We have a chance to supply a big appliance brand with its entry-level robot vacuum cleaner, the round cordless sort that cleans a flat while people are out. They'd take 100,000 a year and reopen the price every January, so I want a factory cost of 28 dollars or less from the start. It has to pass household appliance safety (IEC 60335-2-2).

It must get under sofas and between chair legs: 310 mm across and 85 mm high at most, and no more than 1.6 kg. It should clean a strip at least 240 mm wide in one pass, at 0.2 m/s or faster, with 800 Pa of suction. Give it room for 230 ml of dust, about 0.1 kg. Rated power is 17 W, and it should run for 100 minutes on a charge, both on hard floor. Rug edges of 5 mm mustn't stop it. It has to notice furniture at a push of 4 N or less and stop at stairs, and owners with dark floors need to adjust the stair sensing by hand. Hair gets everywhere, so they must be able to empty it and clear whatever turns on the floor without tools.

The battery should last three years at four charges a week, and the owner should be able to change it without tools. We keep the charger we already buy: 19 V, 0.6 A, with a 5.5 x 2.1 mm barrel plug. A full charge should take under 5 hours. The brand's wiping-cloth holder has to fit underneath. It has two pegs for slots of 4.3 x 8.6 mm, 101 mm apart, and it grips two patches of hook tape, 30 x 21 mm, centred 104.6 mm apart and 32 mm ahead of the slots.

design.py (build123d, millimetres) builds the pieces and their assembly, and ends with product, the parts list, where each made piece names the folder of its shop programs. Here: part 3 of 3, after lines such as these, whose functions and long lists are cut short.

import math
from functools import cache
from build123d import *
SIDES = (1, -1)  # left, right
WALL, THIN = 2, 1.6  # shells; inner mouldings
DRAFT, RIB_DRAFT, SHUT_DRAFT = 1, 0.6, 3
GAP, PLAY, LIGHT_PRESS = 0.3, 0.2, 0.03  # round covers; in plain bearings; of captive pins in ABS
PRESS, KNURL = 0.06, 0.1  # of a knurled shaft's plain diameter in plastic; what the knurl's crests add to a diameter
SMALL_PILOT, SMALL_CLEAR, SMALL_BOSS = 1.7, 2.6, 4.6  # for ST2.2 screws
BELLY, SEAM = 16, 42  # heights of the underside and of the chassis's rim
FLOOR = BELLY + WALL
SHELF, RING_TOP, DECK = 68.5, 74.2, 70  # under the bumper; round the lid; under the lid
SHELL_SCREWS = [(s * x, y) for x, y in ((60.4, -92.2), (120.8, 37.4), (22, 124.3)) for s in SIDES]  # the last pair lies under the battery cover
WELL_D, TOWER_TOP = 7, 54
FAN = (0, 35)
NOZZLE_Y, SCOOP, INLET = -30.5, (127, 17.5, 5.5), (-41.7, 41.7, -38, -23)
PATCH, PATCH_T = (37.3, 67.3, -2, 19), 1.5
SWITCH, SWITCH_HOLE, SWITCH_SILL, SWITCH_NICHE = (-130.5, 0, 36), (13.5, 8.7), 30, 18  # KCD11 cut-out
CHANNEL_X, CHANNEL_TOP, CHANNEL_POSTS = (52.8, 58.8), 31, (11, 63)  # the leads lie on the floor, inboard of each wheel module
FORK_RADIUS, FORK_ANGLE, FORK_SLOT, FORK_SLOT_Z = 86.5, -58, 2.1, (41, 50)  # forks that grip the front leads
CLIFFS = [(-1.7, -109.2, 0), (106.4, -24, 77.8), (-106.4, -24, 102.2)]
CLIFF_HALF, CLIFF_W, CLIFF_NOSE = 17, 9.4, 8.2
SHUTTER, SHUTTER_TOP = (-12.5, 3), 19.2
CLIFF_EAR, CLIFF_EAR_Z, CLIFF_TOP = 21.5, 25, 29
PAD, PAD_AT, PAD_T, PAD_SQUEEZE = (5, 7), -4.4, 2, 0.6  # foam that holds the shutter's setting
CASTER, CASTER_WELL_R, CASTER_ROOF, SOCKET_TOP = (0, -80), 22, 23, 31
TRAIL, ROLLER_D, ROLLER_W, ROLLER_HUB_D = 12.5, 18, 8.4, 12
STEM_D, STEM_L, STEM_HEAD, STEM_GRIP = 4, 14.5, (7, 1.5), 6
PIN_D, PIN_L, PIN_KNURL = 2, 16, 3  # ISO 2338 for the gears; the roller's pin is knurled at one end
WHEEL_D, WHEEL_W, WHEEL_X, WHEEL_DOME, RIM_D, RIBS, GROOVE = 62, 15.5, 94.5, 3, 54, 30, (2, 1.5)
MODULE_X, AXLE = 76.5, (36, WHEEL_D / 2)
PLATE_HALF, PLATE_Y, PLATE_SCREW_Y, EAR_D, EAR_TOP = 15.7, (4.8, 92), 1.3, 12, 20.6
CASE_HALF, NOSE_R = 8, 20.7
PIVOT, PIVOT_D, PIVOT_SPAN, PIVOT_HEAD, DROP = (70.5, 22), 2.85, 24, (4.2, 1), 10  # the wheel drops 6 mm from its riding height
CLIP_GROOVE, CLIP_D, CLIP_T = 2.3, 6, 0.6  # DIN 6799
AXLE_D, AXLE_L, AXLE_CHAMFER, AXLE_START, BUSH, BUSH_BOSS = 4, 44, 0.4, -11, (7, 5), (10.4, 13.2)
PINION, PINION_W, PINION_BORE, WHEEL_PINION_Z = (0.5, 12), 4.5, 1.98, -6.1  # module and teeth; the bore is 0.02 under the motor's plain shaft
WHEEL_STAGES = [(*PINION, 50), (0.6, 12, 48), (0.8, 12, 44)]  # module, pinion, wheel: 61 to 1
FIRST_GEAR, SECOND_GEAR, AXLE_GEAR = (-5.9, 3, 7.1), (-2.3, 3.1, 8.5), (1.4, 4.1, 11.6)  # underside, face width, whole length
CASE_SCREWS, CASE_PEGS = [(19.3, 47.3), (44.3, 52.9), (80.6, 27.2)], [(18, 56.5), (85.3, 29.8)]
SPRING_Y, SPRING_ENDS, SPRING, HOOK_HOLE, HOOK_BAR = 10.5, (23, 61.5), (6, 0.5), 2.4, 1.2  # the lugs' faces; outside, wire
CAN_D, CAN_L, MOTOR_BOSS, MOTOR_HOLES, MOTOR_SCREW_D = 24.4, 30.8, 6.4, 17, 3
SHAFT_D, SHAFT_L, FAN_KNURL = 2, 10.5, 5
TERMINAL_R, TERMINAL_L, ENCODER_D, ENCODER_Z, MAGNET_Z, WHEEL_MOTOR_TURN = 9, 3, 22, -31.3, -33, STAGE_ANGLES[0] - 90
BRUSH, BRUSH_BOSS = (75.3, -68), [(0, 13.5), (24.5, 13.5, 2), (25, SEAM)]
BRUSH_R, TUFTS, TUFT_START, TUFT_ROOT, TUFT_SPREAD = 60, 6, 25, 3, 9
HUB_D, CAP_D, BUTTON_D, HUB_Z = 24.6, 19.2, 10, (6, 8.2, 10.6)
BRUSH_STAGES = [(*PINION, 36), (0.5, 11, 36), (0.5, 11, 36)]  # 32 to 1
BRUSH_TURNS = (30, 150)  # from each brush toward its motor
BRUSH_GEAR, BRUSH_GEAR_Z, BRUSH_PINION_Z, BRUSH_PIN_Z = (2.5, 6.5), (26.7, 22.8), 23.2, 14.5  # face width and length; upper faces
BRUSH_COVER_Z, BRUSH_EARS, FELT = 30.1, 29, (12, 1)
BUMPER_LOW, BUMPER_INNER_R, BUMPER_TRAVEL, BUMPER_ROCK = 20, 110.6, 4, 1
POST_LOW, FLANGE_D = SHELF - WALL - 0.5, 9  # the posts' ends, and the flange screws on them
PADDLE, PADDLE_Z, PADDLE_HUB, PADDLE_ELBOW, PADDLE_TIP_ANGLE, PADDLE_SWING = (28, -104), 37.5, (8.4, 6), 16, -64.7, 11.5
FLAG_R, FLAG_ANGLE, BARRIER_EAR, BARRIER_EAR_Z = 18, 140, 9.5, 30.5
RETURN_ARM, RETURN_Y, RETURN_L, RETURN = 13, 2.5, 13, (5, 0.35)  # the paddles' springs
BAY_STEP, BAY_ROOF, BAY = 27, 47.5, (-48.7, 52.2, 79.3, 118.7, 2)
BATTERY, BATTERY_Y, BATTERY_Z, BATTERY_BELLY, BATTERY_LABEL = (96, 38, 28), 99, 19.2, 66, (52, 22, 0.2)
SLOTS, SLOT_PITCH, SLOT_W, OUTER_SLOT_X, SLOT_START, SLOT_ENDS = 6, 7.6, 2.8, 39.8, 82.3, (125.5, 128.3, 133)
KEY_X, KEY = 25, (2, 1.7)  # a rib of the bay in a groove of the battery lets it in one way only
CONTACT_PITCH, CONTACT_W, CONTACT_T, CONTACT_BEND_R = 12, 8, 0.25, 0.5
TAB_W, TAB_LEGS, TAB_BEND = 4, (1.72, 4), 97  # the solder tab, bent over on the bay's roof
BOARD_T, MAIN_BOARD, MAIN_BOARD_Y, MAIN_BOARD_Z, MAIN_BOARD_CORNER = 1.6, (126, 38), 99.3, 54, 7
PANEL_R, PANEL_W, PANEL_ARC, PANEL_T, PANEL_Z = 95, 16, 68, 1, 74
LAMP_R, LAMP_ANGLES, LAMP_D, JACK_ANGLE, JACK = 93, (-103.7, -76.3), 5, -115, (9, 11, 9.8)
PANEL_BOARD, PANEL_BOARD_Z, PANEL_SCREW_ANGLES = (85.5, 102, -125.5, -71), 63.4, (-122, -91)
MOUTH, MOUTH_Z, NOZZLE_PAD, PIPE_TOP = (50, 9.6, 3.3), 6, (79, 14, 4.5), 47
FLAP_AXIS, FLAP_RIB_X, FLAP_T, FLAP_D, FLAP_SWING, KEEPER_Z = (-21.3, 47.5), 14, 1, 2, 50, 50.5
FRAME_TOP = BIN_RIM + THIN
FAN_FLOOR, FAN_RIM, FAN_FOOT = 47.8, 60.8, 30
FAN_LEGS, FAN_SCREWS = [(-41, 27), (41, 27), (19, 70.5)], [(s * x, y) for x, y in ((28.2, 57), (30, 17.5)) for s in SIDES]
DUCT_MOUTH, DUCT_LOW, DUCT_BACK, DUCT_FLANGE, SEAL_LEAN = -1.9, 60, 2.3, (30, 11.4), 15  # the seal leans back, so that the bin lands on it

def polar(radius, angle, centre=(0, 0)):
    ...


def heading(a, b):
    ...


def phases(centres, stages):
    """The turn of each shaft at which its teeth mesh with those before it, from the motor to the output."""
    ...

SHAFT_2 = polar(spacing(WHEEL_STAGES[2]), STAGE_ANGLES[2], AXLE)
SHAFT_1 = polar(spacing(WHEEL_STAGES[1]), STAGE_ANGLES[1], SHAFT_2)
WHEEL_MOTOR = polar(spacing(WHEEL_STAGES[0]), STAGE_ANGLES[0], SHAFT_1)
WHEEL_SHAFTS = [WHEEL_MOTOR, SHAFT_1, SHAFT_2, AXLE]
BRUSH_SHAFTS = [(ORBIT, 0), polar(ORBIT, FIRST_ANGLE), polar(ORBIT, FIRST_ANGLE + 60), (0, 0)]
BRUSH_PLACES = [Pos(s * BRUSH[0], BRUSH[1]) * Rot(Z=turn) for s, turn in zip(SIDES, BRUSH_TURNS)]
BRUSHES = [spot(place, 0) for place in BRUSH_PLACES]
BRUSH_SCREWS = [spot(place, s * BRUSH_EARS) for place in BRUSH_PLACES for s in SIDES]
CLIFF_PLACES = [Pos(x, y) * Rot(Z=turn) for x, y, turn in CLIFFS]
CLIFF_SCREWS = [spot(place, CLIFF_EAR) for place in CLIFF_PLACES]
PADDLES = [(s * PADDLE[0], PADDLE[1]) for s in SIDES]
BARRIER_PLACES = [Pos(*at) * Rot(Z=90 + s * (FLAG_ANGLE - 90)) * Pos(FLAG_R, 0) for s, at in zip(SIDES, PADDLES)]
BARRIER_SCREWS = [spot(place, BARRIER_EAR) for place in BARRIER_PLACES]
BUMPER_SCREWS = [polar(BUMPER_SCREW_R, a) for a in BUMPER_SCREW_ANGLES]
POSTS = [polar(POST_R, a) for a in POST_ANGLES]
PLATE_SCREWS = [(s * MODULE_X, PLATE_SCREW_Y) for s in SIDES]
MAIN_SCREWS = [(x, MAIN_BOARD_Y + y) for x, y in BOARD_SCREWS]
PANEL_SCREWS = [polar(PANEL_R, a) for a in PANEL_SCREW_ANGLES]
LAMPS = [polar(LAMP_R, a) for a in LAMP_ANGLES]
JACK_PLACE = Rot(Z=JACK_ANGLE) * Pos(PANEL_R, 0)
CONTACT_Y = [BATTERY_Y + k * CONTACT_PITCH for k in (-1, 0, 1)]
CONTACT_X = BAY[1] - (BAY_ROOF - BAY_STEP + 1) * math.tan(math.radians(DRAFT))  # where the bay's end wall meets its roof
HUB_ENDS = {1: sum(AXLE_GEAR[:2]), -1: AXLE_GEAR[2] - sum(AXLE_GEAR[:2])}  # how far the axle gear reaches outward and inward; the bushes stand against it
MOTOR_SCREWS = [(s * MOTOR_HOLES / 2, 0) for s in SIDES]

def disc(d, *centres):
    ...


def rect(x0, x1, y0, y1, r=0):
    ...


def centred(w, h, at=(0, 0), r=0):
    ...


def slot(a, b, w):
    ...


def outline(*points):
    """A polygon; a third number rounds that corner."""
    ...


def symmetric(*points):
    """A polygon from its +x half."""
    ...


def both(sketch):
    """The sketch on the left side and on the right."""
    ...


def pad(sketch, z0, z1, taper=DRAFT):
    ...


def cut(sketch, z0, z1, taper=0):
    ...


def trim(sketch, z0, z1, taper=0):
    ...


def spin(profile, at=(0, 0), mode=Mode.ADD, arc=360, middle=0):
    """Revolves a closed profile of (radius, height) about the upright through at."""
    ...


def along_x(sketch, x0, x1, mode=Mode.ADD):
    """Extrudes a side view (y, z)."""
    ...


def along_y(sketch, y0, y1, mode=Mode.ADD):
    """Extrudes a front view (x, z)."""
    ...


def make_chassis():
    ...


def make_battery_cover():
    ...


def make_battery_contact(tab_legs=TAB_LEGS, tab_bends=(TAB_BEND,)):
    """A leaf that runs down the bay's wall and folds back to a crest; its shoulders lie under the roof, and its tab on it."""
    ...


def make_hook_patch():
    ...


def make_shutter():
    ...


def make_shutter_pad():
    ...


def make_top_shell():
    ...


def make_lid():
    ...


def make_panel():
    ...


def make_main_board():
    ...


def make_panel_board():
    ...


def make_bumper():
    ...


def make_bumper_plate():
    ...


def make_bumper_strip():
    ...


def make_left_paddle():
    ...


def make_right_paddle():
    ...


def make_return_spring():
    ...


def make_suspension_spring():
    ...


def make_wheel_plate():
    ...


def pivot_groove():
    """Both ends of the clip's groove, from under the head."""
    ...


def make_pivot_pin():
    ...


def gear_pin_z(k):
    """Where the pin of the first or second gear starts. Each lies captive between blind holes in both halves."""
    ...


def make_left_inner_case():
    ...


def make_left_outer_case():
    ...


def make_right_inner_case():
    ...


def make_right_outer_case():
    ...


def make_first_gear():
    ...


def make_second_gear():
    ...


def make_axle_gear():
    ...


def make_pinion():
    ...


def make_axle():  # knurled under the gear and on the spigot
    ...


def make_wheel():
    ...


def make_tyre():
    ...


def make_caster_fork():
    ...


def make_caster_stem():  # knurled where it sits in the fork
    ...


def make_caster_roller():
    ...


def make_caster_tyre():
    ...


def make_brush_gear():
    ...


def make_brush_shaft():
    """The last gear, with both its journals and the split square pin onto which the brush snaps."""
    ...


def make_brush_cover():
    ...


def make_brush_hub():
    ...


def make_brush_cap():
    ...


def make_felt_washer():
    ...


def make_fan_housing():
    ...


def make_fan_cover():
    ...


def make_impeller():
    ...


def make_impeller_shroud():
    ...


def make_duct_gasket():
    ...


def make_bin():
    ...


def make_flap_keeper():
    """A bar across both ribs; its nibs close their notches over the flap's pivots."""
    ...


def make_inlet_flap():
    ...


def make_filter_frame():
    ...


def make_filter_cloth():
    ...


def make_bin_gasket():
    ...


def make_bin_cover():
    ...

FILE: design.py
# Bought parts

def make_motor():
    """The face lies at z = 0, and the can below it."""
    with BuildPart() as motor:
        spin([(0, 1.5), (MOTOR_BOSS / 2, 1.5), (MOTOR_BOSS / 2, 0), (CAN_D / 2, 0, 0.8), (CAN_D / 2, -CAN_L), (MOTOR_BOSS / 2, -CAN_L), (MOTOR_BOSS / 2, -CAN_L - 1.5), (0, -CAN_L - 1.5)])
        pad(both(centred(0.5, 2, (TERMINAL_R, 0))), -CAN_L, -CAN_L - TERMINAL_L, 0)
        cut(disc(17.6), -4.5, -CAN_L + 5)
        cut(disc(SHAFT_D + 0.1), 2, -CAN_L - 2)
        cut(disc(MOTOR_SCREW_D, *MOTOR_SCREWS), 0, -3.5)
    return motor.part


def make_rotor(back, knurl=0):
    with BuildPart() as rotor:
        pad(disc(SHAFT_D), SHAFT_L, back, 0)
        chamfer(rotor.edges().filter_by(GeomType.CIRCLE).sort_by(Axis.Z)[-1], 0.3)
        if knurl:
            pad(disc(SHAFT_D + KNURL), SHAFT_L - 1, SHAFT_L - 1 - knurl, 0)
        pad(disc(17), -4.7, -CAN_L + 5.2, 0)
    return rotor.part


def make_encoder_board():
    with BuildPart() as board:
        pad(disc(ENCODER_D) - disc(MOTOR_BOSS + 0.6) - both(centred(0.6, 2.1, (TERMINAL_R, 0))), ENCODER_Z, ENCODER_Z - 1, 0)  # it sits over the motor's rear boss
        pad(both(centred(3, 2, (0, 7.8))), ENCODER_Z - 1, MAGNET_Z - 2, 0)  # Hall sensor
    return board.part


def make_encoder_magnet():
    with BuildPart() as magnet:
        pad(disc(12) - disc(SHAFT_D), MAGNET_Z, MAGNET_Z - 2.5, 0)
    return magnet.part


def make_bush():
    with BuildPart() as bush:
        pad(disc(BUSH[0]) - disc(AXLE_D + 0.06), 0, BUSH[1], 0)
        chamfer(bush.edges().filter_by(GeomType.CIRCLE), 0.3)
    return bush.part


def make_pin(knurl=0):
    with BuildPart() as pin:
        pad(disc(PIN_D), 0, PIN_L, 0)
        chamfer(pin.edges().filter_by(GeomType.CIRCLE), PIN_D / 10)
        if knurl:
            pad(disc(PIN_D + KNURL), PIN_L - 0.3, PIN_L - knurl, 0)
    return pin.part


def make_clip():
    with BuildPart() as clip:
        pad(disc(CLIP_D) - disc(CLIP_GROOVE) - rect(0, CLIP_D, -0.97, 0.97), 0, CLIP_T, 0)
    return clip.part


def make_screw(d, length, head, height, point, flange=0):
    """A cross-recessed pan head screw; the face under its head lies at z = 0."""
    with BuildPart() as screw:
        spin([(0, -length), (point[0] / 2, -length), (d / 2, point[1] - length), (d / 2, 0), (head / 2, 0), (head / 2, 0.5 * height), (0.32 * head, height), (0, height)])
        if flange:
            pad(disc(flange), 0, 0.6, 0)
        cut(centred(0.55 * head, 0.13 * head) + centred(0.13 * head, 0.55 * head), height, 0.4 * height)
    return screw.part


def make_tuft():
    _, low, high = HUB_Z
    with BuildPart() as tuft:
        pad(rect(4.5, HUB_D / 2, -TUFT_ROOT / 2, TUFT_ROOT / 2), low, high, 0)
        rods = []
        for row in range(3):
            for k in range(4):
                root = Vector(HUB_D / 2 - 0.5, (k - 1.5) * 0.74, low + 0.45 + 0.75 * row)
                tip = Vector(BRUSH_R - 0.6 * ((k + row) % 3), (3 * k + row - 5.5) * TUFT_SPREAD / 11, 0.4 + row)
                rods.append(Solid.make_cylinder(0.32, (tip - root).length, Plane(root, z_dir=tip - root)))
        add(rods)
    return tuft.part

def make_cliff_sensor():
    half, low = CLIFF_W / 2, SHUTTER_TOP + PLAY
    with BuildPart() as sensor:
        pad(rect(-CLIFF_HALF, CLIFF_HALF, -half - 0.8, half + 0.8), low, CLIFF_TOP, 0)
        pad(rect(-CLIFF_HALF - 2, -CLIFF_HALF, -3.5, 3.5), FLOOR, CLIFF_TOP - 6, 0)
        pad(rect(CLIFF_NOSE, CLIFF_HALF - PLAY, -half + PLAY, half - PLAY, 2.8), low, BELLY + 0.8, 0)
        pad(slot((CLIFF_HALF, 0), (CLIFF_EAR, 0), 5), CLIFF_EAR_Z, CLIFF_EAR_Z + THIN, 0)
        pad(centred(8, 4.5, (-6, 0)), CLIFF_TOP, CLIFF_TOP + 3, 0)  # socket
        cut(disc(SMALL_CLEAR, (CLIFF_EAR, 0)), CLIFF_EAR_Z, CLIFF_TOP)
        cut(rect(SHUTTER[1] + 0.3, CLIFF_NOSE - 0.3, -3.3, 3.3), low, low + 5)  # the receiver's window
        cut(disc(4.6, (12.3, 0)) - disc(3, (12.3, 0)), BELLY, BELLY + 2)  # the emitter's lens
        cut(centred(PAD[0] + 0.4, PAD[1] + 0.4, (PAD_AT, 0)), low, SHUTTER_TOP + PAD_T - PAD_SQUEEZE)
    return sensor.part


def make_light_barrier():
    low = CASTER_ROOF + WALL
    with BuildPart() as barrier:
        pad(centred(12.6, 6), low, PADDLE_Z - 2, 0)
        pad(slot((5, 0), (BARRIER_EAR, 0), 5.4), BARRIER_EAR_Z, BARRIER_EAR_Z + THIN, 0)
        cut(centred(3.8, 8), low + 3.5, SEAM)
        cut(disc(SMALL_CLEAR, (BARRIER_EAR, 0)), low, SEAM)
    return barrier.part


def make_battery():
    length, width, height = BATTERY
    with BuildPart() as battery:
        along_y(symmetric((BATTERY_BELLY / 2 - 3, 0), (BATTERY_BELLY / 2, 3), (BATTERY_BELLY / 2, 6), (length / 2, 8), (length / 2, height)), -width / 2, width / 2)
        trim(centred(length, width, r=2), 0, height)
        along_x(disc(8, *[(y - BATTERY_Y, 20) for y in CONTACT_Y]), length / 2 - 1, length / 2 + 0.2)
        cut(centred(KEY[0] + 1.4, 2 * KEY[1] + 1.6, (KEY_X, width / 2)), 0, height)
    return battery.part


def make_battery_label():
    with BuildPart() as label:
        pad(centred(*BATTERY_LABEL[:2], r=2), 0, -BATTERY_LABEL[2], 0)
    return label.part


def make_switch():
    """The panel's face lies at z = 0."""
    w, h = SWITCH_HOLE
    with BuildPart() as switch:
        pad(centred(15, 10.5, r=0.5), 0, 1.8, 0)
        pad(centred(w - 0.2, h - 0.2), 0, -10, 0)
        pad(both(centred(0.6, 3.6, (2.5, 0))), -10, -14, 0)
        along_y(outline((-5.5, 1.8), (5.5, 1.8), (5.5, 4.6), (0, 2.8), (-5.5, 2.4)), -3.5, 3.5)
        along_y(both(outline((w / 2 - 0.5, -1.8), (w / 2 + 0.4, -1.8), (w / 2 - 0.1, -5), (w / 2 - 0.5, -5))), -1.5, 1.5)  # catches
    return switch.part


def make_jack():
    with BuildPart() as jack:
        pad(centred(*JACK[:2], r=0.5), 0, JACK[2], 0)
        cut(disc(5.9) - disc(2), 1, JACK[2])  # for a 5.5 x 2.1 barrel plug
    return jack.part


def make_lamp():
    with BuildPart() as lamp:
        spin([(0, 0), (2.9, 0), (2.9, 1), (LAMP_D / 2, 1), (LAMP_D / 2, 8.6, 2.4), (0, 8.6)])
    return lamp.part


# Places

FLIP = Rot(X=180)
BOARD_TOP = MAIN_BOARD_Z + BOARD_T
SOCKET_H = 6  # JST PH, 2 mm pitch
SOCKETS = {  # middle on the main board; the rows run along y
    "left cliff": (59.5, -12.5), "panel": (53.7, -12.5), "left barrier": (47.9, -12.5), "left wheel": (38.3, -3), "left brush": (19, 8),
    "right cliff": (-59.5, -12.5), "front cliff": (-53.7, -12.5), "right barrier": (-47.9, -12.5), "right wheel": (-38.3, -3), "right brush": (-19, 8)}
POWER_PITCH, POWER_MOUTH = 3.96, (14, 4.5)  # JST VH, lying: how far out and up its leads' crimps end
POWER_SOCKETS = {"battery": (47.5, 1.7), "switch": (-47.5, 7.2)}  # middle of the row of pins
FAN_SOCKET, FAN_PITCH, FAN_MOUTH = (-53, -2.65), 3, (8.5, 2.4)  # Molex Micro-Fit 3.0, lying: no other plug of the robot fits it
FAN_PEG_D, FAN_PEG_OUT = 3, 4.32  # the Micro-Fit's peg, and how far it stands in front of the pins
PANEL_SOCKET = polar(PANEL_R - 1, -83.5)  # under the panel board
PANEL_LOOP, PANEL_LOOP_R = (-3, -96.5), 10  # the panel lead's slack, by which it is plugged in while the top shell is lifted


def gearbox(s):
    return Plane.YZ.offset(s * MODULE_X).location


def on_shaft(s, at, z, turn=0):
    """A place in the left (1) or right (-1) gearbox; z runs outward."""
    return gearbox(s) * Pos(*at) * Rot(Z=turn) * (Location() if s > 0 else FLIP) * Pos(Z=z)


def in_brush(k, shaft, z, turn=0):
    return BRUSH_PLACES[k] * Pos(*BRUSH_SHAFTS[shaft], z) * Rot(Z=turn)


def xyz(place, x=0, y=0, z=0):
    return [round(v, 3) for v in (place * Pos(x, y, z)).position]


def socket(name, pin=0):
    """Where a lead leaves its plug; pin is its place along the row."""
    if name not in SOCKETS:
        (x, y), (out, up) = (FAN_SOCKET, FAN_MOUTH) if name == "fan" else (POWER_SOCKETS[name], POWER_MOUTH)
        return (x + math.copysign(out, x), MAIN_BOARD_Y + y + pin, BOARD_TOP + up)
    x, y = SOCKETS[name]
    return (x, MAIN_BOARD_Y + y + pin, BOARD_TOP + SOCKET_H)


def arch(name, pin, to, height):
    """The top of the bend in which a lead leaves its upright plug toward the place to."""
    x, y, z = socket(name, pin)
    return (*polar(height - z, heading((x, y), to), (x, y)), height)


def channel(s, k):
    """The k-th lead's way down behind the left (1) or right (-1) wheel motor, along the channel under it, and out round the bin's corner."""
    column, z = k % 2, FLOOR + 1.5 + 2.1 * (k // 2)
    x = CHANNEL_X[0] + 1.5 + 2.6 * column
    way = [(x + 1, 73.5, z + 17), (x, 66, z + 4), (x, 54, z), (x, 34, z), (x, 14, z), (x + 2, 4.5, z), (65.5 + column, 1.8 * column - 2.6, z + 0.6), (71.2 + 1.3 * column, 1.5 * column - 7.5, z + 2)]
    return [(s * u, v, w) for u, v, w in way]


def fork(s, k):
    """The k-th lead's way on round the bin, over the brush drive and through the fork."""
    z = FORK_SLOT_Z[0] + 1.1 + 1.9 * k
    way = [(75.5, -22, z - 11), (74.5, -39, z - 3), *[(*polar(FORK_RADIUS, FORK_ANGLE + turn), z) for turn in (13, 0, -13)]]
    return [(s * u, v, w) for u, v, w in way]


def lead(d, colour, start, start_way, points, end, end_way, body="frame"):
    """A cable through points, with the ways in which it leaves its start and reaches its end."""
    path = [Vector(p) for p in (start, *points, end)]
    ways = [Vector(start_way), *[(b - a).normalized() * (c - b).length + (c - b).normalized() * (b - a).length for a, b, c in zip(path, path[1:], path[2:])], Vector(end_way)]
    bodies = ["frame"] * (len(path) - 1) + [body]
    return {"d": d, "finish": f"{colour} plastic", "through": [[b, [round(v, 2) for v in p], [round(v, 3) for v in w.normalized()]] for b, p, w in zip(bodies, path, ways)]}


def names(piece, *numbers):
    return [f"{piece}-{n}" for n in numbers]


def put(copies, way=None, travel=30, **more):
    step = {"put": [copies] if isinstance(copies, str) else copies, **more}
    return {**step, "from": list(way), "travel": travel} if way else step


if __name__ == "__main__":
    UP, DOWN = (0, 0, 1), (0, 0, -1)
    BOTH = (0, 1)
    wheel_turns, brush_turns = phases(WHEEL_SHAFTS, WHEEL_STAGES), phases(BRUSH_SHAFTS, BRUSH_STAGES)
    brush_ratios = [math.prod(-wheel / pinion for _, pinion, wheel in BRUSH_STAGES[k:]) for k in range(4)]
    brush_phases = [[turn + (TUFT_START - place - brush_turns[3]) * ratio for turn, ratio in zip(brush_turns, brush_ratios)] for place in BRUSH_TURNS]
    hubs = [Pos(*at) * Rot(Z=TUFT_START) for at in BRUSHES]
    wheel_motors = [on_shaft(s, WHEEL_MOTOR, -CASE_HALF, WHEEL_MOTOR_TURN) for s in SIDES]
    brush_motors = [in_brush(k, 0, BRUSH_COVER_Z + THIN, 90) * FLIP for k in BOTH]
    fan_motor_place = Pos(*FAN, FAN_FLOOR)
    roller_place = Pos(CASTER[0], CASTER[1] + TRAIL, ROLLER_D / 2) * Rot(Y=90)
    switch_place = Plane(SWITCH, x_dir=(0, 1, 0), z_dir=(-1, 0, 0)).location
    contact_places = [Pos(CONTACT_X - CONTACT_T / 2 - 0.01, y, BAY_ROOF - 0.01) * Rot(Y=-DRAFT) for y in CONTACT_Y]
    return_places = [Pos(s * (PADDLE[0] + RETURN_ARM), PADDLE[1] + RETURN_Y, PADDLE_Z) * Rot(X=-90) for s in SIDES]
    pivot_places = [on_shaft(s, PIVOT, -PIVOT_SPAN / 2 - 0.05, -90) for s in SIDES]
    spring_places = [Pos(s * MODULE_X, SPRING_Y, SPRING_ENDS[0]) for s in SIDES]

    big_screw = make_screw(2.9, 9.5, 5.5, 2.4, (0.6, 2.3))
    small_screw = make_screw(2.2, 6.5, 4.2, 1.8, (0.4, 1.8))
    flange_screw = make_screw(2.2, 5, 4.2, 2.2, (0.4, 1), flange=FLANGE_D)
    motor_screw = make_screw(MOTOR_SCREW_D, 4, 5.6, 2.4, (2.3, 0.35))
    motor, wheel_rotor, brush_rotor = make_motor(), make_rotor(MAGNET_Z - 2.5), make_rotor(-CAN_L - 1.5)
    pin, pivot_pin, clip, bush, pinion = make_pin(), make_pivot_pin(), make_clip(), make_bush(), make_pinion()
    wheel_plate, first_gear, second_gear, axle_gear, axle = make_wheel_plate(), make_first_gear(), make_second_gear(), make_axle_gear(), make_axle()
    wheel, tyre, suspension_spring, return_spring = make_wheel(), make_tyre(), make_suspension_spring(), make_return_spring()
    encoder_board, encoder_magnet = make_encoder_board(), make_encoder_magnet()
    brush_gear, brush_shaft, brush_cover, brush_hub, brush_cap = make_brush_gear(), make_brush_shaft(), make_brush_cover(), make_brush_hub(), make_brush_cap()
    tuft, felt_washer, hook_patch, battery_contact, lamp = make_tuft(), make_felt_washer(), make_hook_patch(), make_battery_contact(), make_lamp()
    shutter, shutter_pad, cliff_sensor, light_barrier = make_shutter(), make_shutter_pad(), make_cliff_sensor(), make_light_barrier()

    assembly = Compound(children=[
        Location() * make_chassis(),  # Chassis-1
        Location() * make_top_shell(),  # Top shell-1
        *[Pos(*at, TOWER_TOP - WALL) * FLIP * big_screw for at in SHELL_SCREWS],  # Shell screw
        Location() * make_lid(),  # Lid-1
        Pos(Z=PANEL_Z) * make_panel(),  # Panel-1
        Pos(Z=PANEL_BOARD_Z) * make_panel_board(),  # Panel board-1
        *[Pos(*at, PANEL_BOARD_Z) * FLIP * small_screw for at in PANEL_SCREWS],  # Panel screw
        Pos(*LAMPS[0], PANEL_BOARD_Z + BOARD_T) * lamp,  # Green LED-1
        Pos(*LAMPS[1], PANEL_BOARD_Z + BOARD_T) * lamp,  # Red LED-1
        JACK_PLACE * Pos(Z=PANEL_BOARD_Z + BOARD_T) * make_jack(),  # Charging socket-1
        Pos(0, MAIN_BOARD_Y, MAIN_BOARD_Z) * make_main_board(),  # Main board-1
        *[Pos(*at, BOARD_TOP) * small_screw for at in MAIN_SCREWS],  # Board screw
        switch_place * make_switch(),  # Power switch-1
        Pos(0, BATTERY_Y, BATTERY_Z) * make_battery(),  # Battery-1
        Pos(0, BATTERY_Y, BATTERY_Z) * make_battery_label(),  # Rating plate-1
        *[place * battery_contact for place in contact_places],  # Battery contact
        Location() * make_battery_cover(),  # Battery cover-1
        *[Pos(s * (PATCH[0] + PATCH[1]) / 2, (PATCH[2] + PATCH[3]) / 2, BELLY - PATCH_T) * hook_patch for s in SIDES],  # Hook patch
        *[place * shutter for place in CLIFF_PLACES],  # Shutter
        *[place * Pos(PAD_AT, 0, SHUTTER_TOP - PAD_SQUEEZE) * shutter_pad for place in CLIFF_PLACES],  # Shutter pad
        *[place * cliff_sensor for place in CLIFF_PLACES],  # Cliff sensor
        *[Pos(*at, CLIFF_EAR_Z + THIN) * small_screw for at in CLIFF_SCREWS],  # Sensor screw
        Location() * make_bumper(),  # Bumper-1
        Location() * make_bumper_strip(),  # Bumper strip-1
        Location() * make_bumper_plate(),  # Bumper plate-1
        *[Pos(*at, SEAM - THIN) * FLIP * small_screw for at in BUMPER_SCREWS],  # Bumper screw
        *[Pos(*at, POST_LOW) * FLIP * flange_screw for at in POSTS],  # Guide screw
        Pos(*PADDLES[0], PADDLE_Z) * make_left_paddle(),  # Left paddle-1
        Pos(*PADDLES[1], PADDLE_Z) * make_right_paddle(),  # Right paddle-1
        *[Pos(*at, PADDLE_Z + PADDLE_HUB[1] / 2 + PLAY) * flange_screw for at in PADDLES],  # Paddle screw
        *[place * return_spring for place in return_places],  # Return spring
        *[place * light_barrier for place in BARRIER_PLACES],  # Light barrier
        *[Pos(*at, BARRIER_EAR_Z + THIN) * small_screw for at in BARRIER_SCREWS],  # Barrier screw
        Pos(*CASTER) * make_caster_fork(),  # Caster fork-1
        Pos(*CASTER, SOCKET_TOP + PLAY - STEM_L) * make_caster_stem(),  # Caster stem-1
        roller_place * Pos(Z=-PIN_L / 2) * make_pin(PIN_KNURL),  # Caster pin-1
        roller_place * make_caster_roller(),  # Caster roller-1
        roller_place * make_caster_tyre(),  # Caster tyre-1
        *[Pos(s * MODULE_X, 0) * wheel_plate for s in SIDES],  # Wheel plate
        *[Pos(*at, EAR_TOP - WALL) * FLIP * big_screw for at in PLATE_SCREWS],  # Plate screw
        *[place * pivot_pin for place in pivot_places],  # Pivot pin
        *[place * Pos(Z=pivot_groove()[0]) * clip for place in pivot_places],  # Pivot clip
        *[place * suspension_spring for place in spring_places],  # Suspension spring
        gearbox(1) * make_left_inner_case(),  # Left inner case-1
        gearbox(1) * make_left_outer_case(),  # Left outer case-1
        gearbox(-1) * make_right_inner_case(),  # Right inner case-1
        gearbox(-1) * make_right_outer_case(),  # Right outer case-1
        *[on_shaft(s, at, THIN) * small_screw for s in SIDES for at in CASE_SCREWS],  # Case screw
        *[place * motor for place in wheel_motors],  # Wheel motor
        *[place * wheel_rotor for place in wheel_motors],  # Wheel motor rotor
        *[place * encoder_board for place in wheel_motors],  # Encoder board
        *[place * encoder_magnet for place in wheel_motors],  # Encoder magnet
        *[place * Pos(*at, THIN) * motor_screw for place in [*wheel_motors, *brush_motors, fan_motor_place] for at in MOTOR_SCREWS],  # Motor screw
        *[on_shaft(s, WHEEL_MOTOR, WHEEL_PINION_Z, wheel_turns[0]) * pinion for s in SIDES],  # Pinion
        *[on_shaft(s, at, gear_pin_z(k)) * pin for s in SIDES for k, at in enumerate((SHAFT_1, SHAFT_2))],  # Gear pin
        *[on_shaft(s, SHAFT_1, FIRST_GEAR[0], wheel_turns[1]) * first_gear for s in SIDES],  # First gear
        *[on_shaft(s, SHAFT_2, SECOND_GEAR[0], wheel_turns[2]) * second_gear for s in SIDES],  # Second gear
        *[on_shaft(s, AXLE, 0, wheel_turns[3]) * axle_gear for s in SIDES],  # Axle gear
        *[on_shaft(s, AXLE, z) * bush for s in SIDES for z in (-HUB_ENDS[-1] - PLAY - BUSH[1], HUB_ENDS[1] + PLAY)],  # Axle bush
        *[on_shaft(s, AXLE, AXLE_START) * axle for s in SIDES],  # Axle
        *[on_shaft(s, AXLE, WHEEL_X - MODULE_X) * wheel for s in SIDES],  # Wheel
        *[on_shaft(s, AXLE, WHEEL_X - MODULE_X) * tyre for s in SIDES],  # Tyre
        *[place * brush_cover for place in BRUSH_PLACES],  # Brush gear cover
        *[Pos(*at, BRUSH_COVER_Z + THIN) * small_screw for at in BRUSH_SCREWS],  # Cover screw
        *[place * motor for place in brush_motors],  # Brush motor
        *[place * brush_rotor for place in brush_motors],  # Brush motor rotor
        *[in_brush(k, 0, BRUSH_PINION_Z, brush_phases[k][0]) * pinion for k in BOTH],  # Pinion
        *[in_brush(k, n, BRUSH_PIN_Z) * pin for k in BOTH for n in (1, 2)],  # Gear pin
        *[in_brush(k, n, BRUSH_GEAR_Z[n - 1], brush_phases[k][n]) * FLIP * brush_gear for k in BOTH for n in (1, 2)],  # Brush gear
        *[place * brush_shaft for place in hubs],  # Brush shaft
        *[Pos(*at, BRUSH_BOSS[0][1] - FELT[1]) * felt_washer for at in BRUSHES],  # Felt washer
        *[place * brush_hub for place in hubs],  # Brush hub
        *[place * brush_cap for place in hubs],  # Brush cap
        *[place * Rot(Z=k * 360 / TUFTS) * tuft for place in hubs for k in range(TUFTS)],  # Bristle tuft
        Location() * make_fan_housing(),  # Fan housing-1
        *[Pos(*at, FAN_FOOT + THIN) * big_screw for at in FAN_LEGS],  # Fan screw
        fan_motor_place * motor,  # Fan motor-1
        fan_motor_place * make_rotor(-CAN_L - 1.5, FAN_KNURL),  # Fan motor rotor-1
        Pos(*FAN) * make_impeller(),  # Impeller-1
        Pos(*FAN) * make_impeller_shroud(),  # Impeller shroud-1
        Location() * make_fan_cover(),  # Fan cover-1
        *[Pos(*at, FAN_RIM + THIN) * small_screw for at in FAN_SCREWS],  # Fan cover screw
        Pos(0, DUCT_MOUTH, DUCT_LOW) * Rot(X=90 - SEAL_LEAN) * make_duct_gasket(),  # Duct gasket-1
        Location() * make_bin(),  # Dust bin-1
        Pos(0, *FLAP_AXIS) * make_inlet_flap(),  # Inlet flap-1
        Pos(0, FLAP_AXIS[0]) * make_flap_keeper(),  # Flap keeper-1
        Location() * make_filter_frame(),  # Filter frame-1
        Pos(Z=FRAME_TOP) * make_filter_cloth(),  # Filter cloth-1
        Pos(Z=FRAME_TOP) * make_bin_gasket(),  # Bin gasket-1
        Location() * make_bin_cover(),  # Bin cover-1
    ])

    BLACK, GLOSS, WHITE, SMOKE = "#1d1e21 plastic", "#121214 plastic", "white plastic", "#4a4f58 plastic"
    made = {
        ("ABS", BLACK): ["Chassis", "Battery cover", "Bumper plate", "Wheel plate", "Shutter", "Wheel", "Brush gear cover", "Brush hub", "Brush cap",
                         "Fan housing", "Fan cover", "Filter frame"],
        ("ABS", GLOSS): ["Top shell", "Lid", "Bumper"],
        ("ABS", "#2e2f32 plastic"): ["Left inner case", "Left outer case", "Right inner case", "Right outer case"],
        ("ABS", SMOKE): ["Dust bin", "Flap keeper", "Bin cover", "Impeller", "Impeller shroud"],
        ("acetal (POM)", WHITE): ["First gear", "Axle gear", "Brush gear"],
        ("acetal (POM)", BLACK): ["Caster fork", "Caster roller", "Left paddle", "Right paddle", "Brush shaft"],
        ("PA6", "#d8d2bd plastic"): ["Second gear"],
        ("PC", SMOKE): ["Inlet flap"],
        ("PC", "#303238 plastic"): ["Panel"],
        ("rubber NR", "#38383a rubber"): ["Tyre"],
        ("rubber NR", "#77777a rubber"): ["Caster tyre"],
        ("rubber EPDM", "black rubber"): ["Bumper strip"],
        ("foam", "black foam"): ["Shutter pad", "Duct gasket", "Bin gasket"],
        ("felt", "black felt"): ["Felt washer"],
        ("fabric", "black fabric"): ["Hook patch"],
        ("fabric", "white fabric"): ["Filter cloth"],
        ("brass C360", "brass"): ["Pinion"],
        ("cold-heading steel C10C", "zinc steel"): ["Axle", "Caster stem", "Pivot pin"],
        ("stainless steel 304", "stainless steel"): ["Suspension spring", "Return spring"],
        ("phosphor bronze", "nickel"): ["Battery contact"],
        ("FR4", "green plastic"): ["Main board", "Panel board"]}
    pieces = {name: {"folder": name.lower().replace(" ", "_"), "material": material, "finish": finish} for (material, finish), group in made.items() for name in group}
    pieces["Battery contact"] |= {"flexible": True, "set": True}
    for name in ("Shell screw", "Plate screw", "Fan screw"):
        pieces[name] = {"bought": "TAPPING 2.9x9.5", "finish": "blackened steel"}
    for name in ("Panel screw", "Board screw", "Sensor screw", "Bumper screw", "Barrier screw", "Case screw", "Cover screw", "Fan cover screw"):
        pieces[name] = {"bought": "TAPPING 2.2x6.5", "finish": "blackened steel"}
    for name in ("Guide screw", "Paddle screw"):
        pieces[name] = {"bought": f"flange head screw for plastics 2.2 x 5, flange {FLANGE_D}", "material": "steel", "finish": "zinc steel", "grams": 0.5,
                        "threads": [{"male": True, "d": 2.2, "pitch": -1, "from": [0, 0, 0], "to": [0, 0, -5]}]}
    motor_threads = [{"male": False, "d": MOTOR_SCREW_D, "pitch": 0.5, "from": [*at, 0], "to": [*at, -3.5]} for at in MOTOR_SCREWS]
    for name, kind in (("Wheel motor", "DC motor RS-370 12 V 2.5 W, 5000 rpm, 0.0025 N m, shaft 2 x 10.5, with rear shaft and suppression capacitor"),
                       ("Brush motor", "DC motor RF-370 12 V 1.5 W, 5100 rpm, 0.0015 N m, shaft 2 x 10.5, with suppression capacitor"),
                       ("Fan motor", "DC motor RS-370 12 V 8 W, 14000 rpm, 0.004 N m, with knurled shaft 2 x 10.5 and suppression capacitor")):
        pieces[name] = {"bought": kind, "material": "steel", "finish": "zinc steel", "grams": 38, "threads": motor_threads}
        pieces[f"{name} rotor"] = {"bought": kind, "material": "steel", "finish": "steel", "grams": 16}
    pieces |= {
        "Motor screw": {"bought": "ISO7045 M3x4"},  # locked by a nylon patch on the thread
        "Gear pin": {"bought": f"ISO2338 {PIN_D}x{PIN_L}"},
        "Caster pin": {"bought": f"knurled pin {PIN_D} x {PIN_L}", "material": "steel", "finish": "zinc steel", "grams": 0.4},
        "Pivot clip": {"bought": f"DIN6799 {CLIP_GROOVE}"},
        "Axle bush": {"bought": "sintered bronze plain bush 4 x 7 x 5", "material": "sintered bronze", "finish": "bronze", "grams": 0.8},
        "Encoder board": {"bought": "Hall encoder board for 370 motors, 3.3 V, with five-core lead", "material": "FR4", "finish": "green plastic", "grams": 1.5},
        "Encoder magnet": {"bought": "plastic-bonded encoder ring magnet 12 x 2 x 2.5, 8 poles", "material": "plastic", "finish": "dark grey plastic", "grams": 1},
        "Bristle tuft": {"bought": "tuft of nylon bristles 0.2 x 55", "material": "PA6", "finish": "black plastic", "grams": 0.3, "flexible": True},
        "Cliff sensor": {"bought": "infrared reflective cliff sensor 3.3 V 10 mA", "material": "plastic", "finish": "#17171a plastic", "grams": 4},
        "Light barrier": {"bought": "slotted infrared photo interrupter sensor 3.3 V 10 mA", "material": "plastic", "finish": "black plastic", "grams": 1},
        "Battery": {"bought": "lithium iron phosphate battery pack 12.8 V 1.8 Ah with protection circuit, thermistor and key groove", "material": "plastic", "finish": "#26262a plastic", "grams": 185},
        "Rating plate": {"bought": "self-adhesive polyester rating plate 52 x 22", "material": "PET", "finish": "white plastic", "grams": 0.3},
        "Power switch": {"bought": "rocker switch KCD11 6 A", "material": "plastic", "finish": "black plastic", "grams": 2},
        "Charging socket": {"bought": "upright DC socket 5.5 x 2.1, 24 V 2 A", "material": "plastic", "finish": "black plastic", "grams": 1.5},
        "Green LED": {"bought": "green LED lamp 5 mm, 2 V 5 mA", "material": "plastic", "finish": "green plastic", "grams": 0.3},
        "Red LED": {"bought": "red LED lamp 5 mm, 2 V 5 mA", "material": "plastic", "finish": "red plastic", "grams": 0.3}}

    def hinge(name, on, at, axis, moves=None, **more):
        return {"name": name, "type": "hinge", "on": on, "moves": moves or name, "at": list(at), "axis": list(axis), **more}

    def mesh(follows, drive, stage, between):
        return {"follows": follows, "drive": drive, "ratio": -stage[2] / stage[1], "between": between}

    bodies = {
        "frame": ["Chassis-1"],
        "bumper": ["Bumper-1", "Bumper strip-1", "Bumper plate-1", *names("Bumper screw", 1, 2, 3), *names("Guide screw", 1, 2, 3)],
        "caster": ["Caster fork-1", "Caster stem-1", "Caster pin-1"],
        "caster roller": ["Caster roller-1", "Caster tyre-1"],
        "fan": ["Fan motor rotor-1", "Impeller-1", "Impeller shroud-1"],
        "flap": ["Inlet flap-1"]}
    joints = [
        {"name": "bumper", "type": "turn-slide", "on": "frame", "moves": "bumper", "at": [*POSTS[0], SHELF], "axis": [0, 1, 0], "about": [0, 0, 1],
         "range": {"slide": [0, BUMPER_TRAVEL], "turn": [-BUMPER_ROCK, BUMPER_ROCK]}, "after": {"bumper.slide": BUMPER_TRAVEL / 2}},
        hinge("caster", "frame", (*CASTER, CASTER_ROOF), UP),
        hinge("caster roller", "caster", xyz(roller_place), (1, 0, 0)),
        hinge("fan", "frame", (*FAN, FAN_FLOOR), UP),
        hinge("flap", "frame", (0, *FLAP_AXIS), (-1, 0, 0), range=[0, FLAP_SWING], holds_by="load")]
    joins = [
        ["Lid-1", "Top shell-1", "snap"], ["Panel-1", "Top shell-1", "glue"], ["Power switch-1", "Chassis-1", "snap"], ["Battery cover-1", "Chassis-1", "snap"],
        *[[part, "Panel board-1", "solder"] for part in ("Green LED-1", "Red LED-1", "Charging socket-1")],
        *[[contact, "Chassis-1", "stake"] for contact in names("Battery contact", 1, 2, 3)],
        ["Bumper strip-1", "Bumper-1", "glue"], ["Rating plate-1", "Battery-1", "glue"],
        ["Caster stem-1", "Caster fork-1", "press"], ["Caster pin-1", "Caster fork-1", "press"],
        ["Caster tyre-1", "Caster roller-1", "press"],  # it is stretched on
        ["Impeller-1", "Fan motor rotor-1", "press"], ["Impeller shroud-1", "Impeller-1", "weld"], ["Duct gasket-1", "Fan cover-1", "glue"],
        ["Filter cloth-1", "Filter frame-1", "glue"], ["Bin gasket-1", "Filter frame-1", "glue"], ["Flap keeper-1", "Dust bin-1", "glue"], ["Bin cover-1", "Dust bin-1", "snap"]]
    stops = [{"joint": "bumper.slide", "at": at, "between": ["Bumper-1", "Top shell-1"]} for at in (0, BUMPER_TRAVEL)]
    stops += [{"joint": "flap", "at": 0, "between": ["Inlet flap-1", "Dust bin-1"]}, {"joint": "flap", "at": FLAP_SWING, "between": ["Inlet flap-1", "Filter frame-1"]}]
    drives = [{"joint": "fan", "by": ["Fan motor-1", "Fan motor rotor-1"], "rated": 0.004, "peak": 0.02, "speed": 14000 * 6}]
    couples, followers, springs = [], [], []
    order = [
        put("Chassis-1"),
        {"group": "fan wheel", "steps": [put("Impeller-1"), put("Impeller shroud-1", UP)]},  # welded on an anvil, and balanced by itself
        {"group": "fan unit", "steps": [
            put("Fan housing-1"), put(["Fan motor-1", "Fan motor rotor-1"], DOWN), put(names("Motor screw", 9, 10), UP), put("@fan wheel", UP),
            put("Fan cover-1", UP), put(names("Fan cover screw", 1, 2, 3, 4), UP), put("Duct gasket-1", (0, -1, 0))]},
        put("@fan unit", UP, 60), put(names("Fan screw", 1, 2, 3), UP, 45)]
    modules = []  # they go in last, over the leads in the channels

    for n, (side, s) in enumerate(zip(("left", "right"), SIDES), 1):
        Side, out, inward, pair = side.capitalize(), (s, 0, 0), (-s, 0, 0), (2 * n - 1, 2 * n)
        inner, outer, paddle = f"{Side} inner case-1", f"{Side} outer case-1", f"{Side} paddle-1"
        case_screws, tufts = names("Case screw", *range(3 * n - 2, 3 * n + 1)), names("Bristle tuft", *range(TUFTS * (n - 1) + 1, TUFTS * n + 1))
        pins, bushes, gears = names("Gear pin", *pair), names("Axle bush", *pair), names("Brush gear", *pair)
        brush_pins, brush_motor_screws = names("Gear pin", *[k + 4 for k in pair]), names("Motor screw", *[k + 4 for k in pair])
        bodies |= {
            f"{side} arm": [inner, outer, f"Wheel motor-{n}", f"Encoder board-{n}", *case_screws, *pins, *bushes, *names("Motor screw", *pair)],
            f"{side} wheel": [f"Axle-{n}", f"Axle gear-{n}", f"Wheel-{n}", f"Tyre-{n}"],
            f"{side} second gear": [f"Second gear-{n}"],
            f"{side} first gear": [f"First gear-{n}"],
            f"{side} wheel rotor": [f"Wheel motor rotor-{n}", f"Pinion-{n}", f"Encoder magnet-{n}"],
            f"{side} brush": [f"Brush shaft-{n}", f"Brush hub-{n}", f"Brush cap-{n}", *tufts],
            f"{side} brush second gear": [gears[1]],
            f"{side} brush first gear": [gears[0]],
            f"{side} brush rotor": [f"Brush motor rotor-{n}", f"Pinion-{n + 2}"],
            f"{side} paddle": [paddle]}
        wheel_train = [f"{side} {part}" for part in ("wheel rotor", "first gear", "second gear", "wheel")]
        brush_train = [f"{side} {part}" for part in ("brush rotor", "brush first gear", "brush second gear", "brush")]
        wheel_gears, brush_gears = [f"Pinion-{n}", f"First gear-{n}", f"Second gear-{n}", f"Axle gear-{n}"], [f"Pinion-{n + 2}", *gears, f"Brush shaft-{n}"]
        joints += [
            hinge(f"{side} suspension", "frame", (s * MODULE_X, *PIVOT), (-1, 0, 0), f"{side} arm", range=[-DROP, 0], lifted=True),  # the wheel drops when the body is lifted
            *[hinge(name, f"{side} arm", (s * MODULE_X, *at), (1, 0, 0)) for name, at in zip(wheel_train, WHEEL_SHAFTS)],
            *[hinge(name, "frame", xyz(in_brush(n - 1, k, 20)), (0, 0, -s)) for k, name in enumerate(brush_train)],
            hinge(f"{side} paddle", "frame", (*PADDLES[n - 1], PADDLE_Z), (0, 0, s), range=[0, PADDLE_SWING])]
        for k in (2, 1, 0):
            couples += [mesh(wheel_train[k], wheel_train[k + 1], WHEEL_STAGES[k], wheel_gears[k:k + 2]), mesh(brush_train[k], brush_train[k + 1], BRUSH_STAGES[k], brush_gears[k:k + 2])]
        followers += [{"joint": f"{side} paddle", "between": [paddle, "Bumper-1"], "toward": -1}]
        stops += [{"joint": f"{side} suspension", "at": -DROP, "between": [inner, f"Wheel plate-{n}"]}, {"joint": f"{side} suspension", "at": 0, "between": [inner, "Top shell-1"]}]
        springs += [
            {"copy": f"Suspension spring-{n}", "from": ["frame", xyz(spring_places[n - 1])], "to": [f"{side} arm", [s * MODULE_X, SPRING_Y, SPRING_ENDS[1]]]},
            {"copy": f"Return spring-{n}", "from": [f"{side} paddle", xyz(return_places[n - 1])], "to": ["frame", xyz(return_places[n - 1], z=RETURN_L)]}]
        drives += [
            {"joint": f"{side} wheel", "by": [f"Wheel motor-{n}", f"Wheel motor rotor-{n}"], "rated": 0.11, "peak": 0.35, "speed": 490},
            {"joint": f"{side} brush", "by": [f"Brush motor-{n}", f"Brush motor rotor-{n}"], "rated": 0.035, "peak": 0.12, "speed": 950}]
        joins += [
            *[[part, inner, "press"] for part in (*pins, bushes[0])], [bushes[1], outer, "press"], [f"Pivot clip-{n}", f"Pivot pin-{n}", "snap"],
            [f"Pinion-{n}", f"Wheel motor rotor-{n}", "press"], [f"Encoder magnet-{n}", f"Wheel motor rotor-{n}", "press"], [f"Encoder board-{n}", f"Wheel motor-{n}", "solder"],
            [f"Axle gear-{n}", f"Axle-{n}", "press"], [f"Wheel-{n}", f"Axle-{n}", "press"],
            [f"Tyre-{n}", f"Wheel-{n}", "press"],  # it is stretched over the rim's ring
            *[[part, "Chassis-1", "press"] for part in brush_pins], [f"Pinion-{n + 2}", f"Brush motor rotor-{n}", "press"],
            [f"Brush hub-{n}", f"Brush shaft-{n}", "snap"], [f"Brush cap-{n}", f"Brush hub-{n}", "weld"], *[[part, f"Brush hub-{n}", "glue"] for part in tufts],
            [f"Felt washer-{n}", "Chassis-1", "glue"], [f"Hook patch-{n}", "Chassis-1", "glue"]]
        order += [
            {"group": f"{side} axle", "steps": [put(f"Axle-{n}"), put(f"Axle gear-{n}", inward)]},
            {"group": f"{side} outer half", "steps": [put(outer), put(bushes[1], inward)]},
            {"group": f"{side} road wheel", "steps": [put(f"Wheel-{n}"), put(f"Tyre-{n}", out)]},
            {"group": f"{side} gearbox", "steps": [
                put(inner), put([*pins, bushes[0]], out), put([f"Wheel motor-{n}", f"Wheel motor rotor-{n}"], inward), put(names("Motor screw", *pair), out),
                put(f"Pinion-{n}", out), put(f"Encoder board-{n}", inward), put(f"Encoder magnet-{n}", inward), put(f"First gear-{n}", out), put(f"Second gear-{n}", out),
                put(f"@{side} axle", out), put(f"@{side} outer half", out, 45), put(case_screws, out)]},
            {"group": f"{side} wheel module", "steps": [
                put(f"Wheel plate-{n}"), put(f"@{side} gearbox", UP, 40), put(f"Pivot pin-{n}", inward, 40), put(f"Pivot clip-{n}", UP, 60),
                put(f"Suspension spring-{n}", path=[[-s * 8, 0, 0], [0, 0, 50]]), put(f"@{side} road wheel", out)]},
            put(brush_pins, UP), put(f"Brush shaft-{n}", UP, 45), put(gears[1], UP), put(gears[0], UP),
            {"group": f"{side} brush drive", "steps": [
                put(f"Brush gear cover-{n}"), put([f"Brush motor-{n}", f"Brush motor rotor-{n}"], UP), put(brush_motor_screws, DOWN), put(f"Pinion-{n + 2}", DOWN)]},
            put(f"@{side} brush drive", UP, 40), put(names("Cover screw", *pair), UP),
            put(f"Light barrier-{n}", UP), put(f"Barrier screw-{n}", UP),
            {"group": f"{side} bumper lever", "steps": [put(paddle), put(f"Return spring-{n}", (0, 1, 0))]},
            put(f"@{side} bumper lever", UP), put(f"Paddle screw-{n}", UP),
            {"group": f"{side} side brush", "steps": [put(f"Brush hub-{n}"), put(tufts, DOWN), put(f"Brush cap-{n}", DOWN)]}]
        modules += [put(f"@{side} wheel module", turn={"at": [s * MODULE_X, PLATE_Y[1] + 1, FLOOR], "axis": [-1, 0, 0], "angle": 4}, path=[[0, -2.6, 0.2], [0, 0, 70]]),
                    put(f"Plate screw-{n}", DOWN)]

    for n, (name, place) in enumerate(zip(("front shutter", "left shutter", "right shutter"), CLIFF_PLACES), 1):
        ends = [-CLIFF_HALF - SHUTTER[0], CLIFF_NOSE - SHUTTER[1]]
        bodies[name] = [f"Shutter-{n}"]
        joints.append({"name": name, "type": "slide", "on": "frame", "moves": name, "at": xyz(place, z=FLOOR), "axis": [*polar(1, CLIFFS[n - 1][2]), 0], "range": ends,
                       "holds_by": [f"Shutter pad-{n}", f"Shutter-{n}"]})
        stops += [{"joint": name, "at": at, "between": [f"Shutter-{n}", other]} for at, other in zip(ends, ("Chassis-1", f"Cliff sensor-{n}"))]
        joins.append([f"Shutter pad-{n}", f"Cliff sensor-{n}", "glue"])
        order += [put(f"Shutter-{n}", UP), {"group": f"sensor {n}", "steps": [put(f"Cliff sensor-{n}"), put(f"Shutter pad-{n}", DOWN)]}, put(f"@sensor {n}", UP), put(f"Sensor screw-{n}", UP)]

    order += [
        {"group": "roller", "steps": [put("Caster roller-1"), put("Caster tyre-1", (1, 0, 0))]},
        {"group": "castor", "steps": [put("Caster fork-1"), put("@roller", DOWN), put("Caster pin-1", (1, 0, 0))]},
        put("@castor", DOWN), put("Caster stem-1", UP),
        put(names("Battery contact", 1, 2, 3), DOWN, 45), put("Power switch-1", (-1, 0, 0)), *modules, put("Main board-1", UP), put(names("Board screw", 1, 2, 3, 4), UP),
        {"group": "panel unit", "steps": [put("Panel board-1"), put(["Green LED-1", "Red LED-1", "Charging socket-1"], UP)]},
        {"group": "bumper shell", "steps": [put("Bumper-1"), put("Bumper strip-1", (0, -1, 0))]},
        {"group": "top", "steps": [
            put("Top shell-1"), put("@panel unit", DOWN, 45), put(names("Panel screw", 1, 2), DOWN, 45), put("Panel-1", UP),
            put("@bumper shell", UP, 60), put(names("Guide screw", 1, 2, 3), DOWN, 50)]},
        put("@top", UP, 70), put(names("Shell screw", *range(1, 7)), DOWN, 60),
        put("Bumper plate-1", DOWN, 45), put(names("Bumper screw", 1, 2, 3), DOWN, 45),
        {"group": "pack", "steps": [put("Battery-1"), put("Rating plate-1", DOWN)]}, put("@pack", DOWN, 45), put("Battery cover-1", path=[[0, 13, 0], [0, 0, -30]]),
        {"group": "filter", "steps": [put("Filter frame-1"), put("Filter cloth-1", UP), put("Bin gasket-1", UP)]},
        {"group": "bin", "steps": [put("Dust bin-1"), put("Inlet flap-1", UP), put("Flap keeper-1", UP), put("@filter", UP), put("Bin cover-1", UP)]},
        put("@bin", UP, 70), put("Lid-1", UP),
        put([*names("Hook patch", 1, 2), *names("Felt washer", 1, 2)], DOWN), put("@left side brush", DOWN), put("@right side brush", DOWN)]

    # Supply: the battery holds 12.8 V (10 to 14.6) x 1.8 Ah = 23 Wh, and feeds the board through its contacts, 10 A plugs, a slow 5 A fuse and the power switch, which cuts every drive.
    # On a hard floor the fan takes 8 W, the brushes 2 x 1.1 W, the wheels 2 x 1.2 W and the logic 0.3 W: 12.9 W or 1 A, which lasts 107 minutes.
    # With every motor at its rated load (deep pile) it is 1.6 A, and 66 minutes. All peaks at once would be 6.6 A for a moment; the fan starts softly, and first.
    # VM, 12.8 V: two DRV8870 bridges drive the wheel motors (0.28 A rated, held to 1 A) through the wheel leads. Three MOSFETs switch the fan (0.7 A, 3.5 A stalled, by a 5 A plug)
    # and the brush motors (0.15 A, 0.5 A stalled); each has a shunt, by which the controller stops a jammed motor, and a resettable fuse.
    # 3V3, 80 mA from a step-down converter: the controller, both Hall encoders (wheel leads), three cliff sensors, two light barriers and both LEDs (panel lead).
    # Charge, 19 V 0.6 A: from the socket through the panel lead to a switching charger on the main board, which gives the battery 0.5 A up to 14.3 V
    # in about four hours, whether the switch is on or off, and loses 1.1 W.
    def forward(name, pin, x, k):
        """A lead's way from its plug over the board's front edge, at x, and through the channel."""
        s, edge = math.copysign(1, x), MAIN_BOARD_Y - MAIN_BOARD[1] / 2 - 2.4
        start = socket(name, pin)
        return [arch(name, pin, (x, edge), start[2] + math.dist(start[:2], (x, edge)) / 2), (x, edge, start[2] - 1), *channel(s, k)]

    cables = []
    for k, (side, s) in enumerate(zip(("left", "right"), SIDES)):
        cables += [
            lead(1.8, "blue", socket(f"{side} cliff"), UP, [*forward(f"{side} cliff", 0, s * 66.5, 1), (s * 85, -19, 32), (s * 98, -26.5, 40.5)],
                 xyz(CLIFF_PLACES[k + 1], -6, 0, CLIFF_TOP + 3), DOWN),
            lead(1.8, "yellow", socket(f"{side} barrier"), UP, [*forward(f"{side} barrier", 0, s * 57.5, 0), *fork(s, 0), (s * 18, -87, 43.5)],
                 xyz(BARRIER_PLACES[k], 4, 0, PADDLE_Z - 2), DOWN)]
        for d, colour, e in ((1.2, "red", -1), (1.8, "white", 0), (1.2, "black", 1)):  # motor pair, with the encoder's three cores between; the loop lets the wheel drop
            loop = [(34.5 - 2 * e, 97.5 + 3.5 * e, 68), (25.5 - 2 * e, 92.5 + e, 69), (25.5 - e, 85 - 2.5 * e, 64.5 - 3 * e), (35 - 2.5 * e, 79 - 0.5 * e, 58.5 + 0.5 * e)]
            cables.append(lead(d, colour, socket(f"{side} wheel", 4 * e), UP, [(s * x, y, z) for x, y, z in loop],
                               (s * (MODULE_X - CASE_HALF + ENCODER_Z - 0.5), *polar(ENCODER_D / 2, 10 + 10 * e, WHEEL_MOTOR)), (0, -1, 0), f"{side} arm"))
        terminals = sorted((xyz(brush_motors[k], e * TERMINAL_R, 0, -CAN_L - TERMINAL_L + 1) for e in SIDES), key=lambda p: -p[1])
        for colour, e, terminal in zip(("red", "black"), SIDES, terminals):
            name = f"{side} brush"
            way = [arch(name, e, (s * 60, 90), 68), (s * 42, 92 + e, 69.5), (s * (51 + e), 81, 66.5), (s * (53.5 + e), 77.6, 56), *channel(s, 5 if e > 0 else 4),
                   (s * (80 + e), -21, 36), (s * (85 + e), -33, 57), (terminal[0], -45, terminal[2])]
            cables.append(lead(1.1, colour, socket(name, e), UP, way, terminal, (0, -1, 0)))
    cables.append(lead(1.8, "green", socket("front cliff"), UP, [*forward("front cliff", 0, -63, 2), *fork(-1, 1), (-19, -92, 45), (-11, -103.5, 42.5)],
                       xyz(CLIFF_PLACES[0], -6, 0, CLIFF_TOP + 3), DOWN))
    for n, (d, colour, pin, k) in enumerate(((1.2, "red", -3, 2), (1.2, "black", -1, 3), (1.6, "orange", 2, 6)), 1):  # charging pair; two cores of the LEDs
        x, y, z = PANEL_SOCKET[0] + pin, PANEL_SOCKET[1], 44.5 + 1.7 * n
        loop = [*[(*polar(PANEL_LOOP_R, a, PANEL_LOOP), z) for a in (90, 180, 270)], (x - 2, y - 7, z + 0.5)]
        cables.append(lead(d, colour, socket("panel", pin), UP, [*forward("panel", pin, 60 + 1.5 * n, k), *fork(1, n), *loop], (x, y, PANEL_BOARD_Z - SOCKET_H), UP))
    for colour, e in zip(("red", "black"), SIDES):
        pin = e * POWER_PITCH / 2
        x, y, z = xyz(switch_place, -2.5 * e, 0, -12.7)
        way = [(-66, socket("switch", pin)[1], 59.6), (-71.5, 104 + pin, 52), (-67 - e, 96, 41), (-60.5 - e, 84, 35), *channel(-1, 7 if e > 0 else 6)[1:], (-86, -9 - e, 35), (-104, -7.5 - e, 45), (x + 3, y - 4.5, 46)]
        cables.append(lead(1.6, "red", socket("switch", pin), (-1, 0, 0), way, (x, y, z + 1.8), DOWN))
        pin = e * FAN_PITCH / 2
        way = [(-72.5, socket("fan", pin)[1], 57.5), (-77, 95.5 + pin, 51.5), (-72.5, 94 + pin, 45), (-64.5 - e, 89, 42), (-59 - e, 80, 38), (-56.5 - e, 66, 33.5), (-48, 53 + e, 26.5), (-30, 50 + e, 20), (e * 9 - 5, 45.5 + 2 * e, 15)]
        cables.append(lead(1.3, colour, socket("fan", pin), (-1, 0, 0), way, xyz(fan_motor_place, e * TERMINAL_R, 0, -CAN_L - TERMINAL_L + 1), (0, -1, 0)))
    for colour, e, place in zip(("black", "white", "red"), (-1, 0, 1), contact_places):
        (x, y, z), start = xyz(place, TAB_LEGS[1], 0, TAB_LEGS[0] + 0.6), socket("battery", e * POWER_PITCH)
        cables.append(lead(1.6, colour, start, (1, 0, 0), [(start[0] + 3.5, start[1], start[2] - 0.2), (start[0] + 8.5, (start[1] + y) / 2, (start[2] + z) / 2), (start[0] + 2.5, y, z - 0.2)], (x, y, z), (-1, 0, 0)))

    product = {
        "name": "WAP Robot W100 robot vacuum cleaner",
        "yearly": 100000,
        "pieces": pieces, "bodies": bodies, "joins": joins, "joints": joints, "stops": stops, "couples": couples, "followers": followers,
        "springs": springs, "drives": drives, "cables": cables, "order": order,
        "rolls": {"along": [0, -1, 0], "wheels": [["left wheel", "Tyre-1"], ["right wheel", "Tyre-2"], ["caster roller", "Caster tyre-1"]]},
        "tools": [{"on": "Dust bin-1", "at": [0, -45, FLOOR + THIN], "payload_kg": 0.1}],
        "show": [
            {"move": {"roll": 300, "left brush": 1440, "right brush": 1440, "fan": 7200, "flap": 40}, "seconds": 2.5, "steady": True},
            {"move": {"bumper.slide": BUMPER_TRAVEL}, "seconds": 0.4},
            {"move": {"roll": 200, "bumper.slide": 0, "caster": 180, "left brush": 2160, "right brush": 2160, "fan": 10800}, "seconds": 1.2, "steady": True},
            {"move": {"roll": 400, "caster": 360, "left brush": 3240, "right brush": 3240, "fan": 16200}, "seconds": 1.9, "steady": True}],
        "spec": {"size": [None, 275, 75], "grams": 1400, "volts": 12.8, "watts": 17, "run_hours": 1.67,
                 "flows": [{"of": "air", "bar": 0.01, "in": [0, NOZZLE_Y, MOUTH_Z + 2], "out": [SLOT_PITCH / 2, BAY[3] + 3, BELLY + 1], "open": {"flap": 40}}]}}
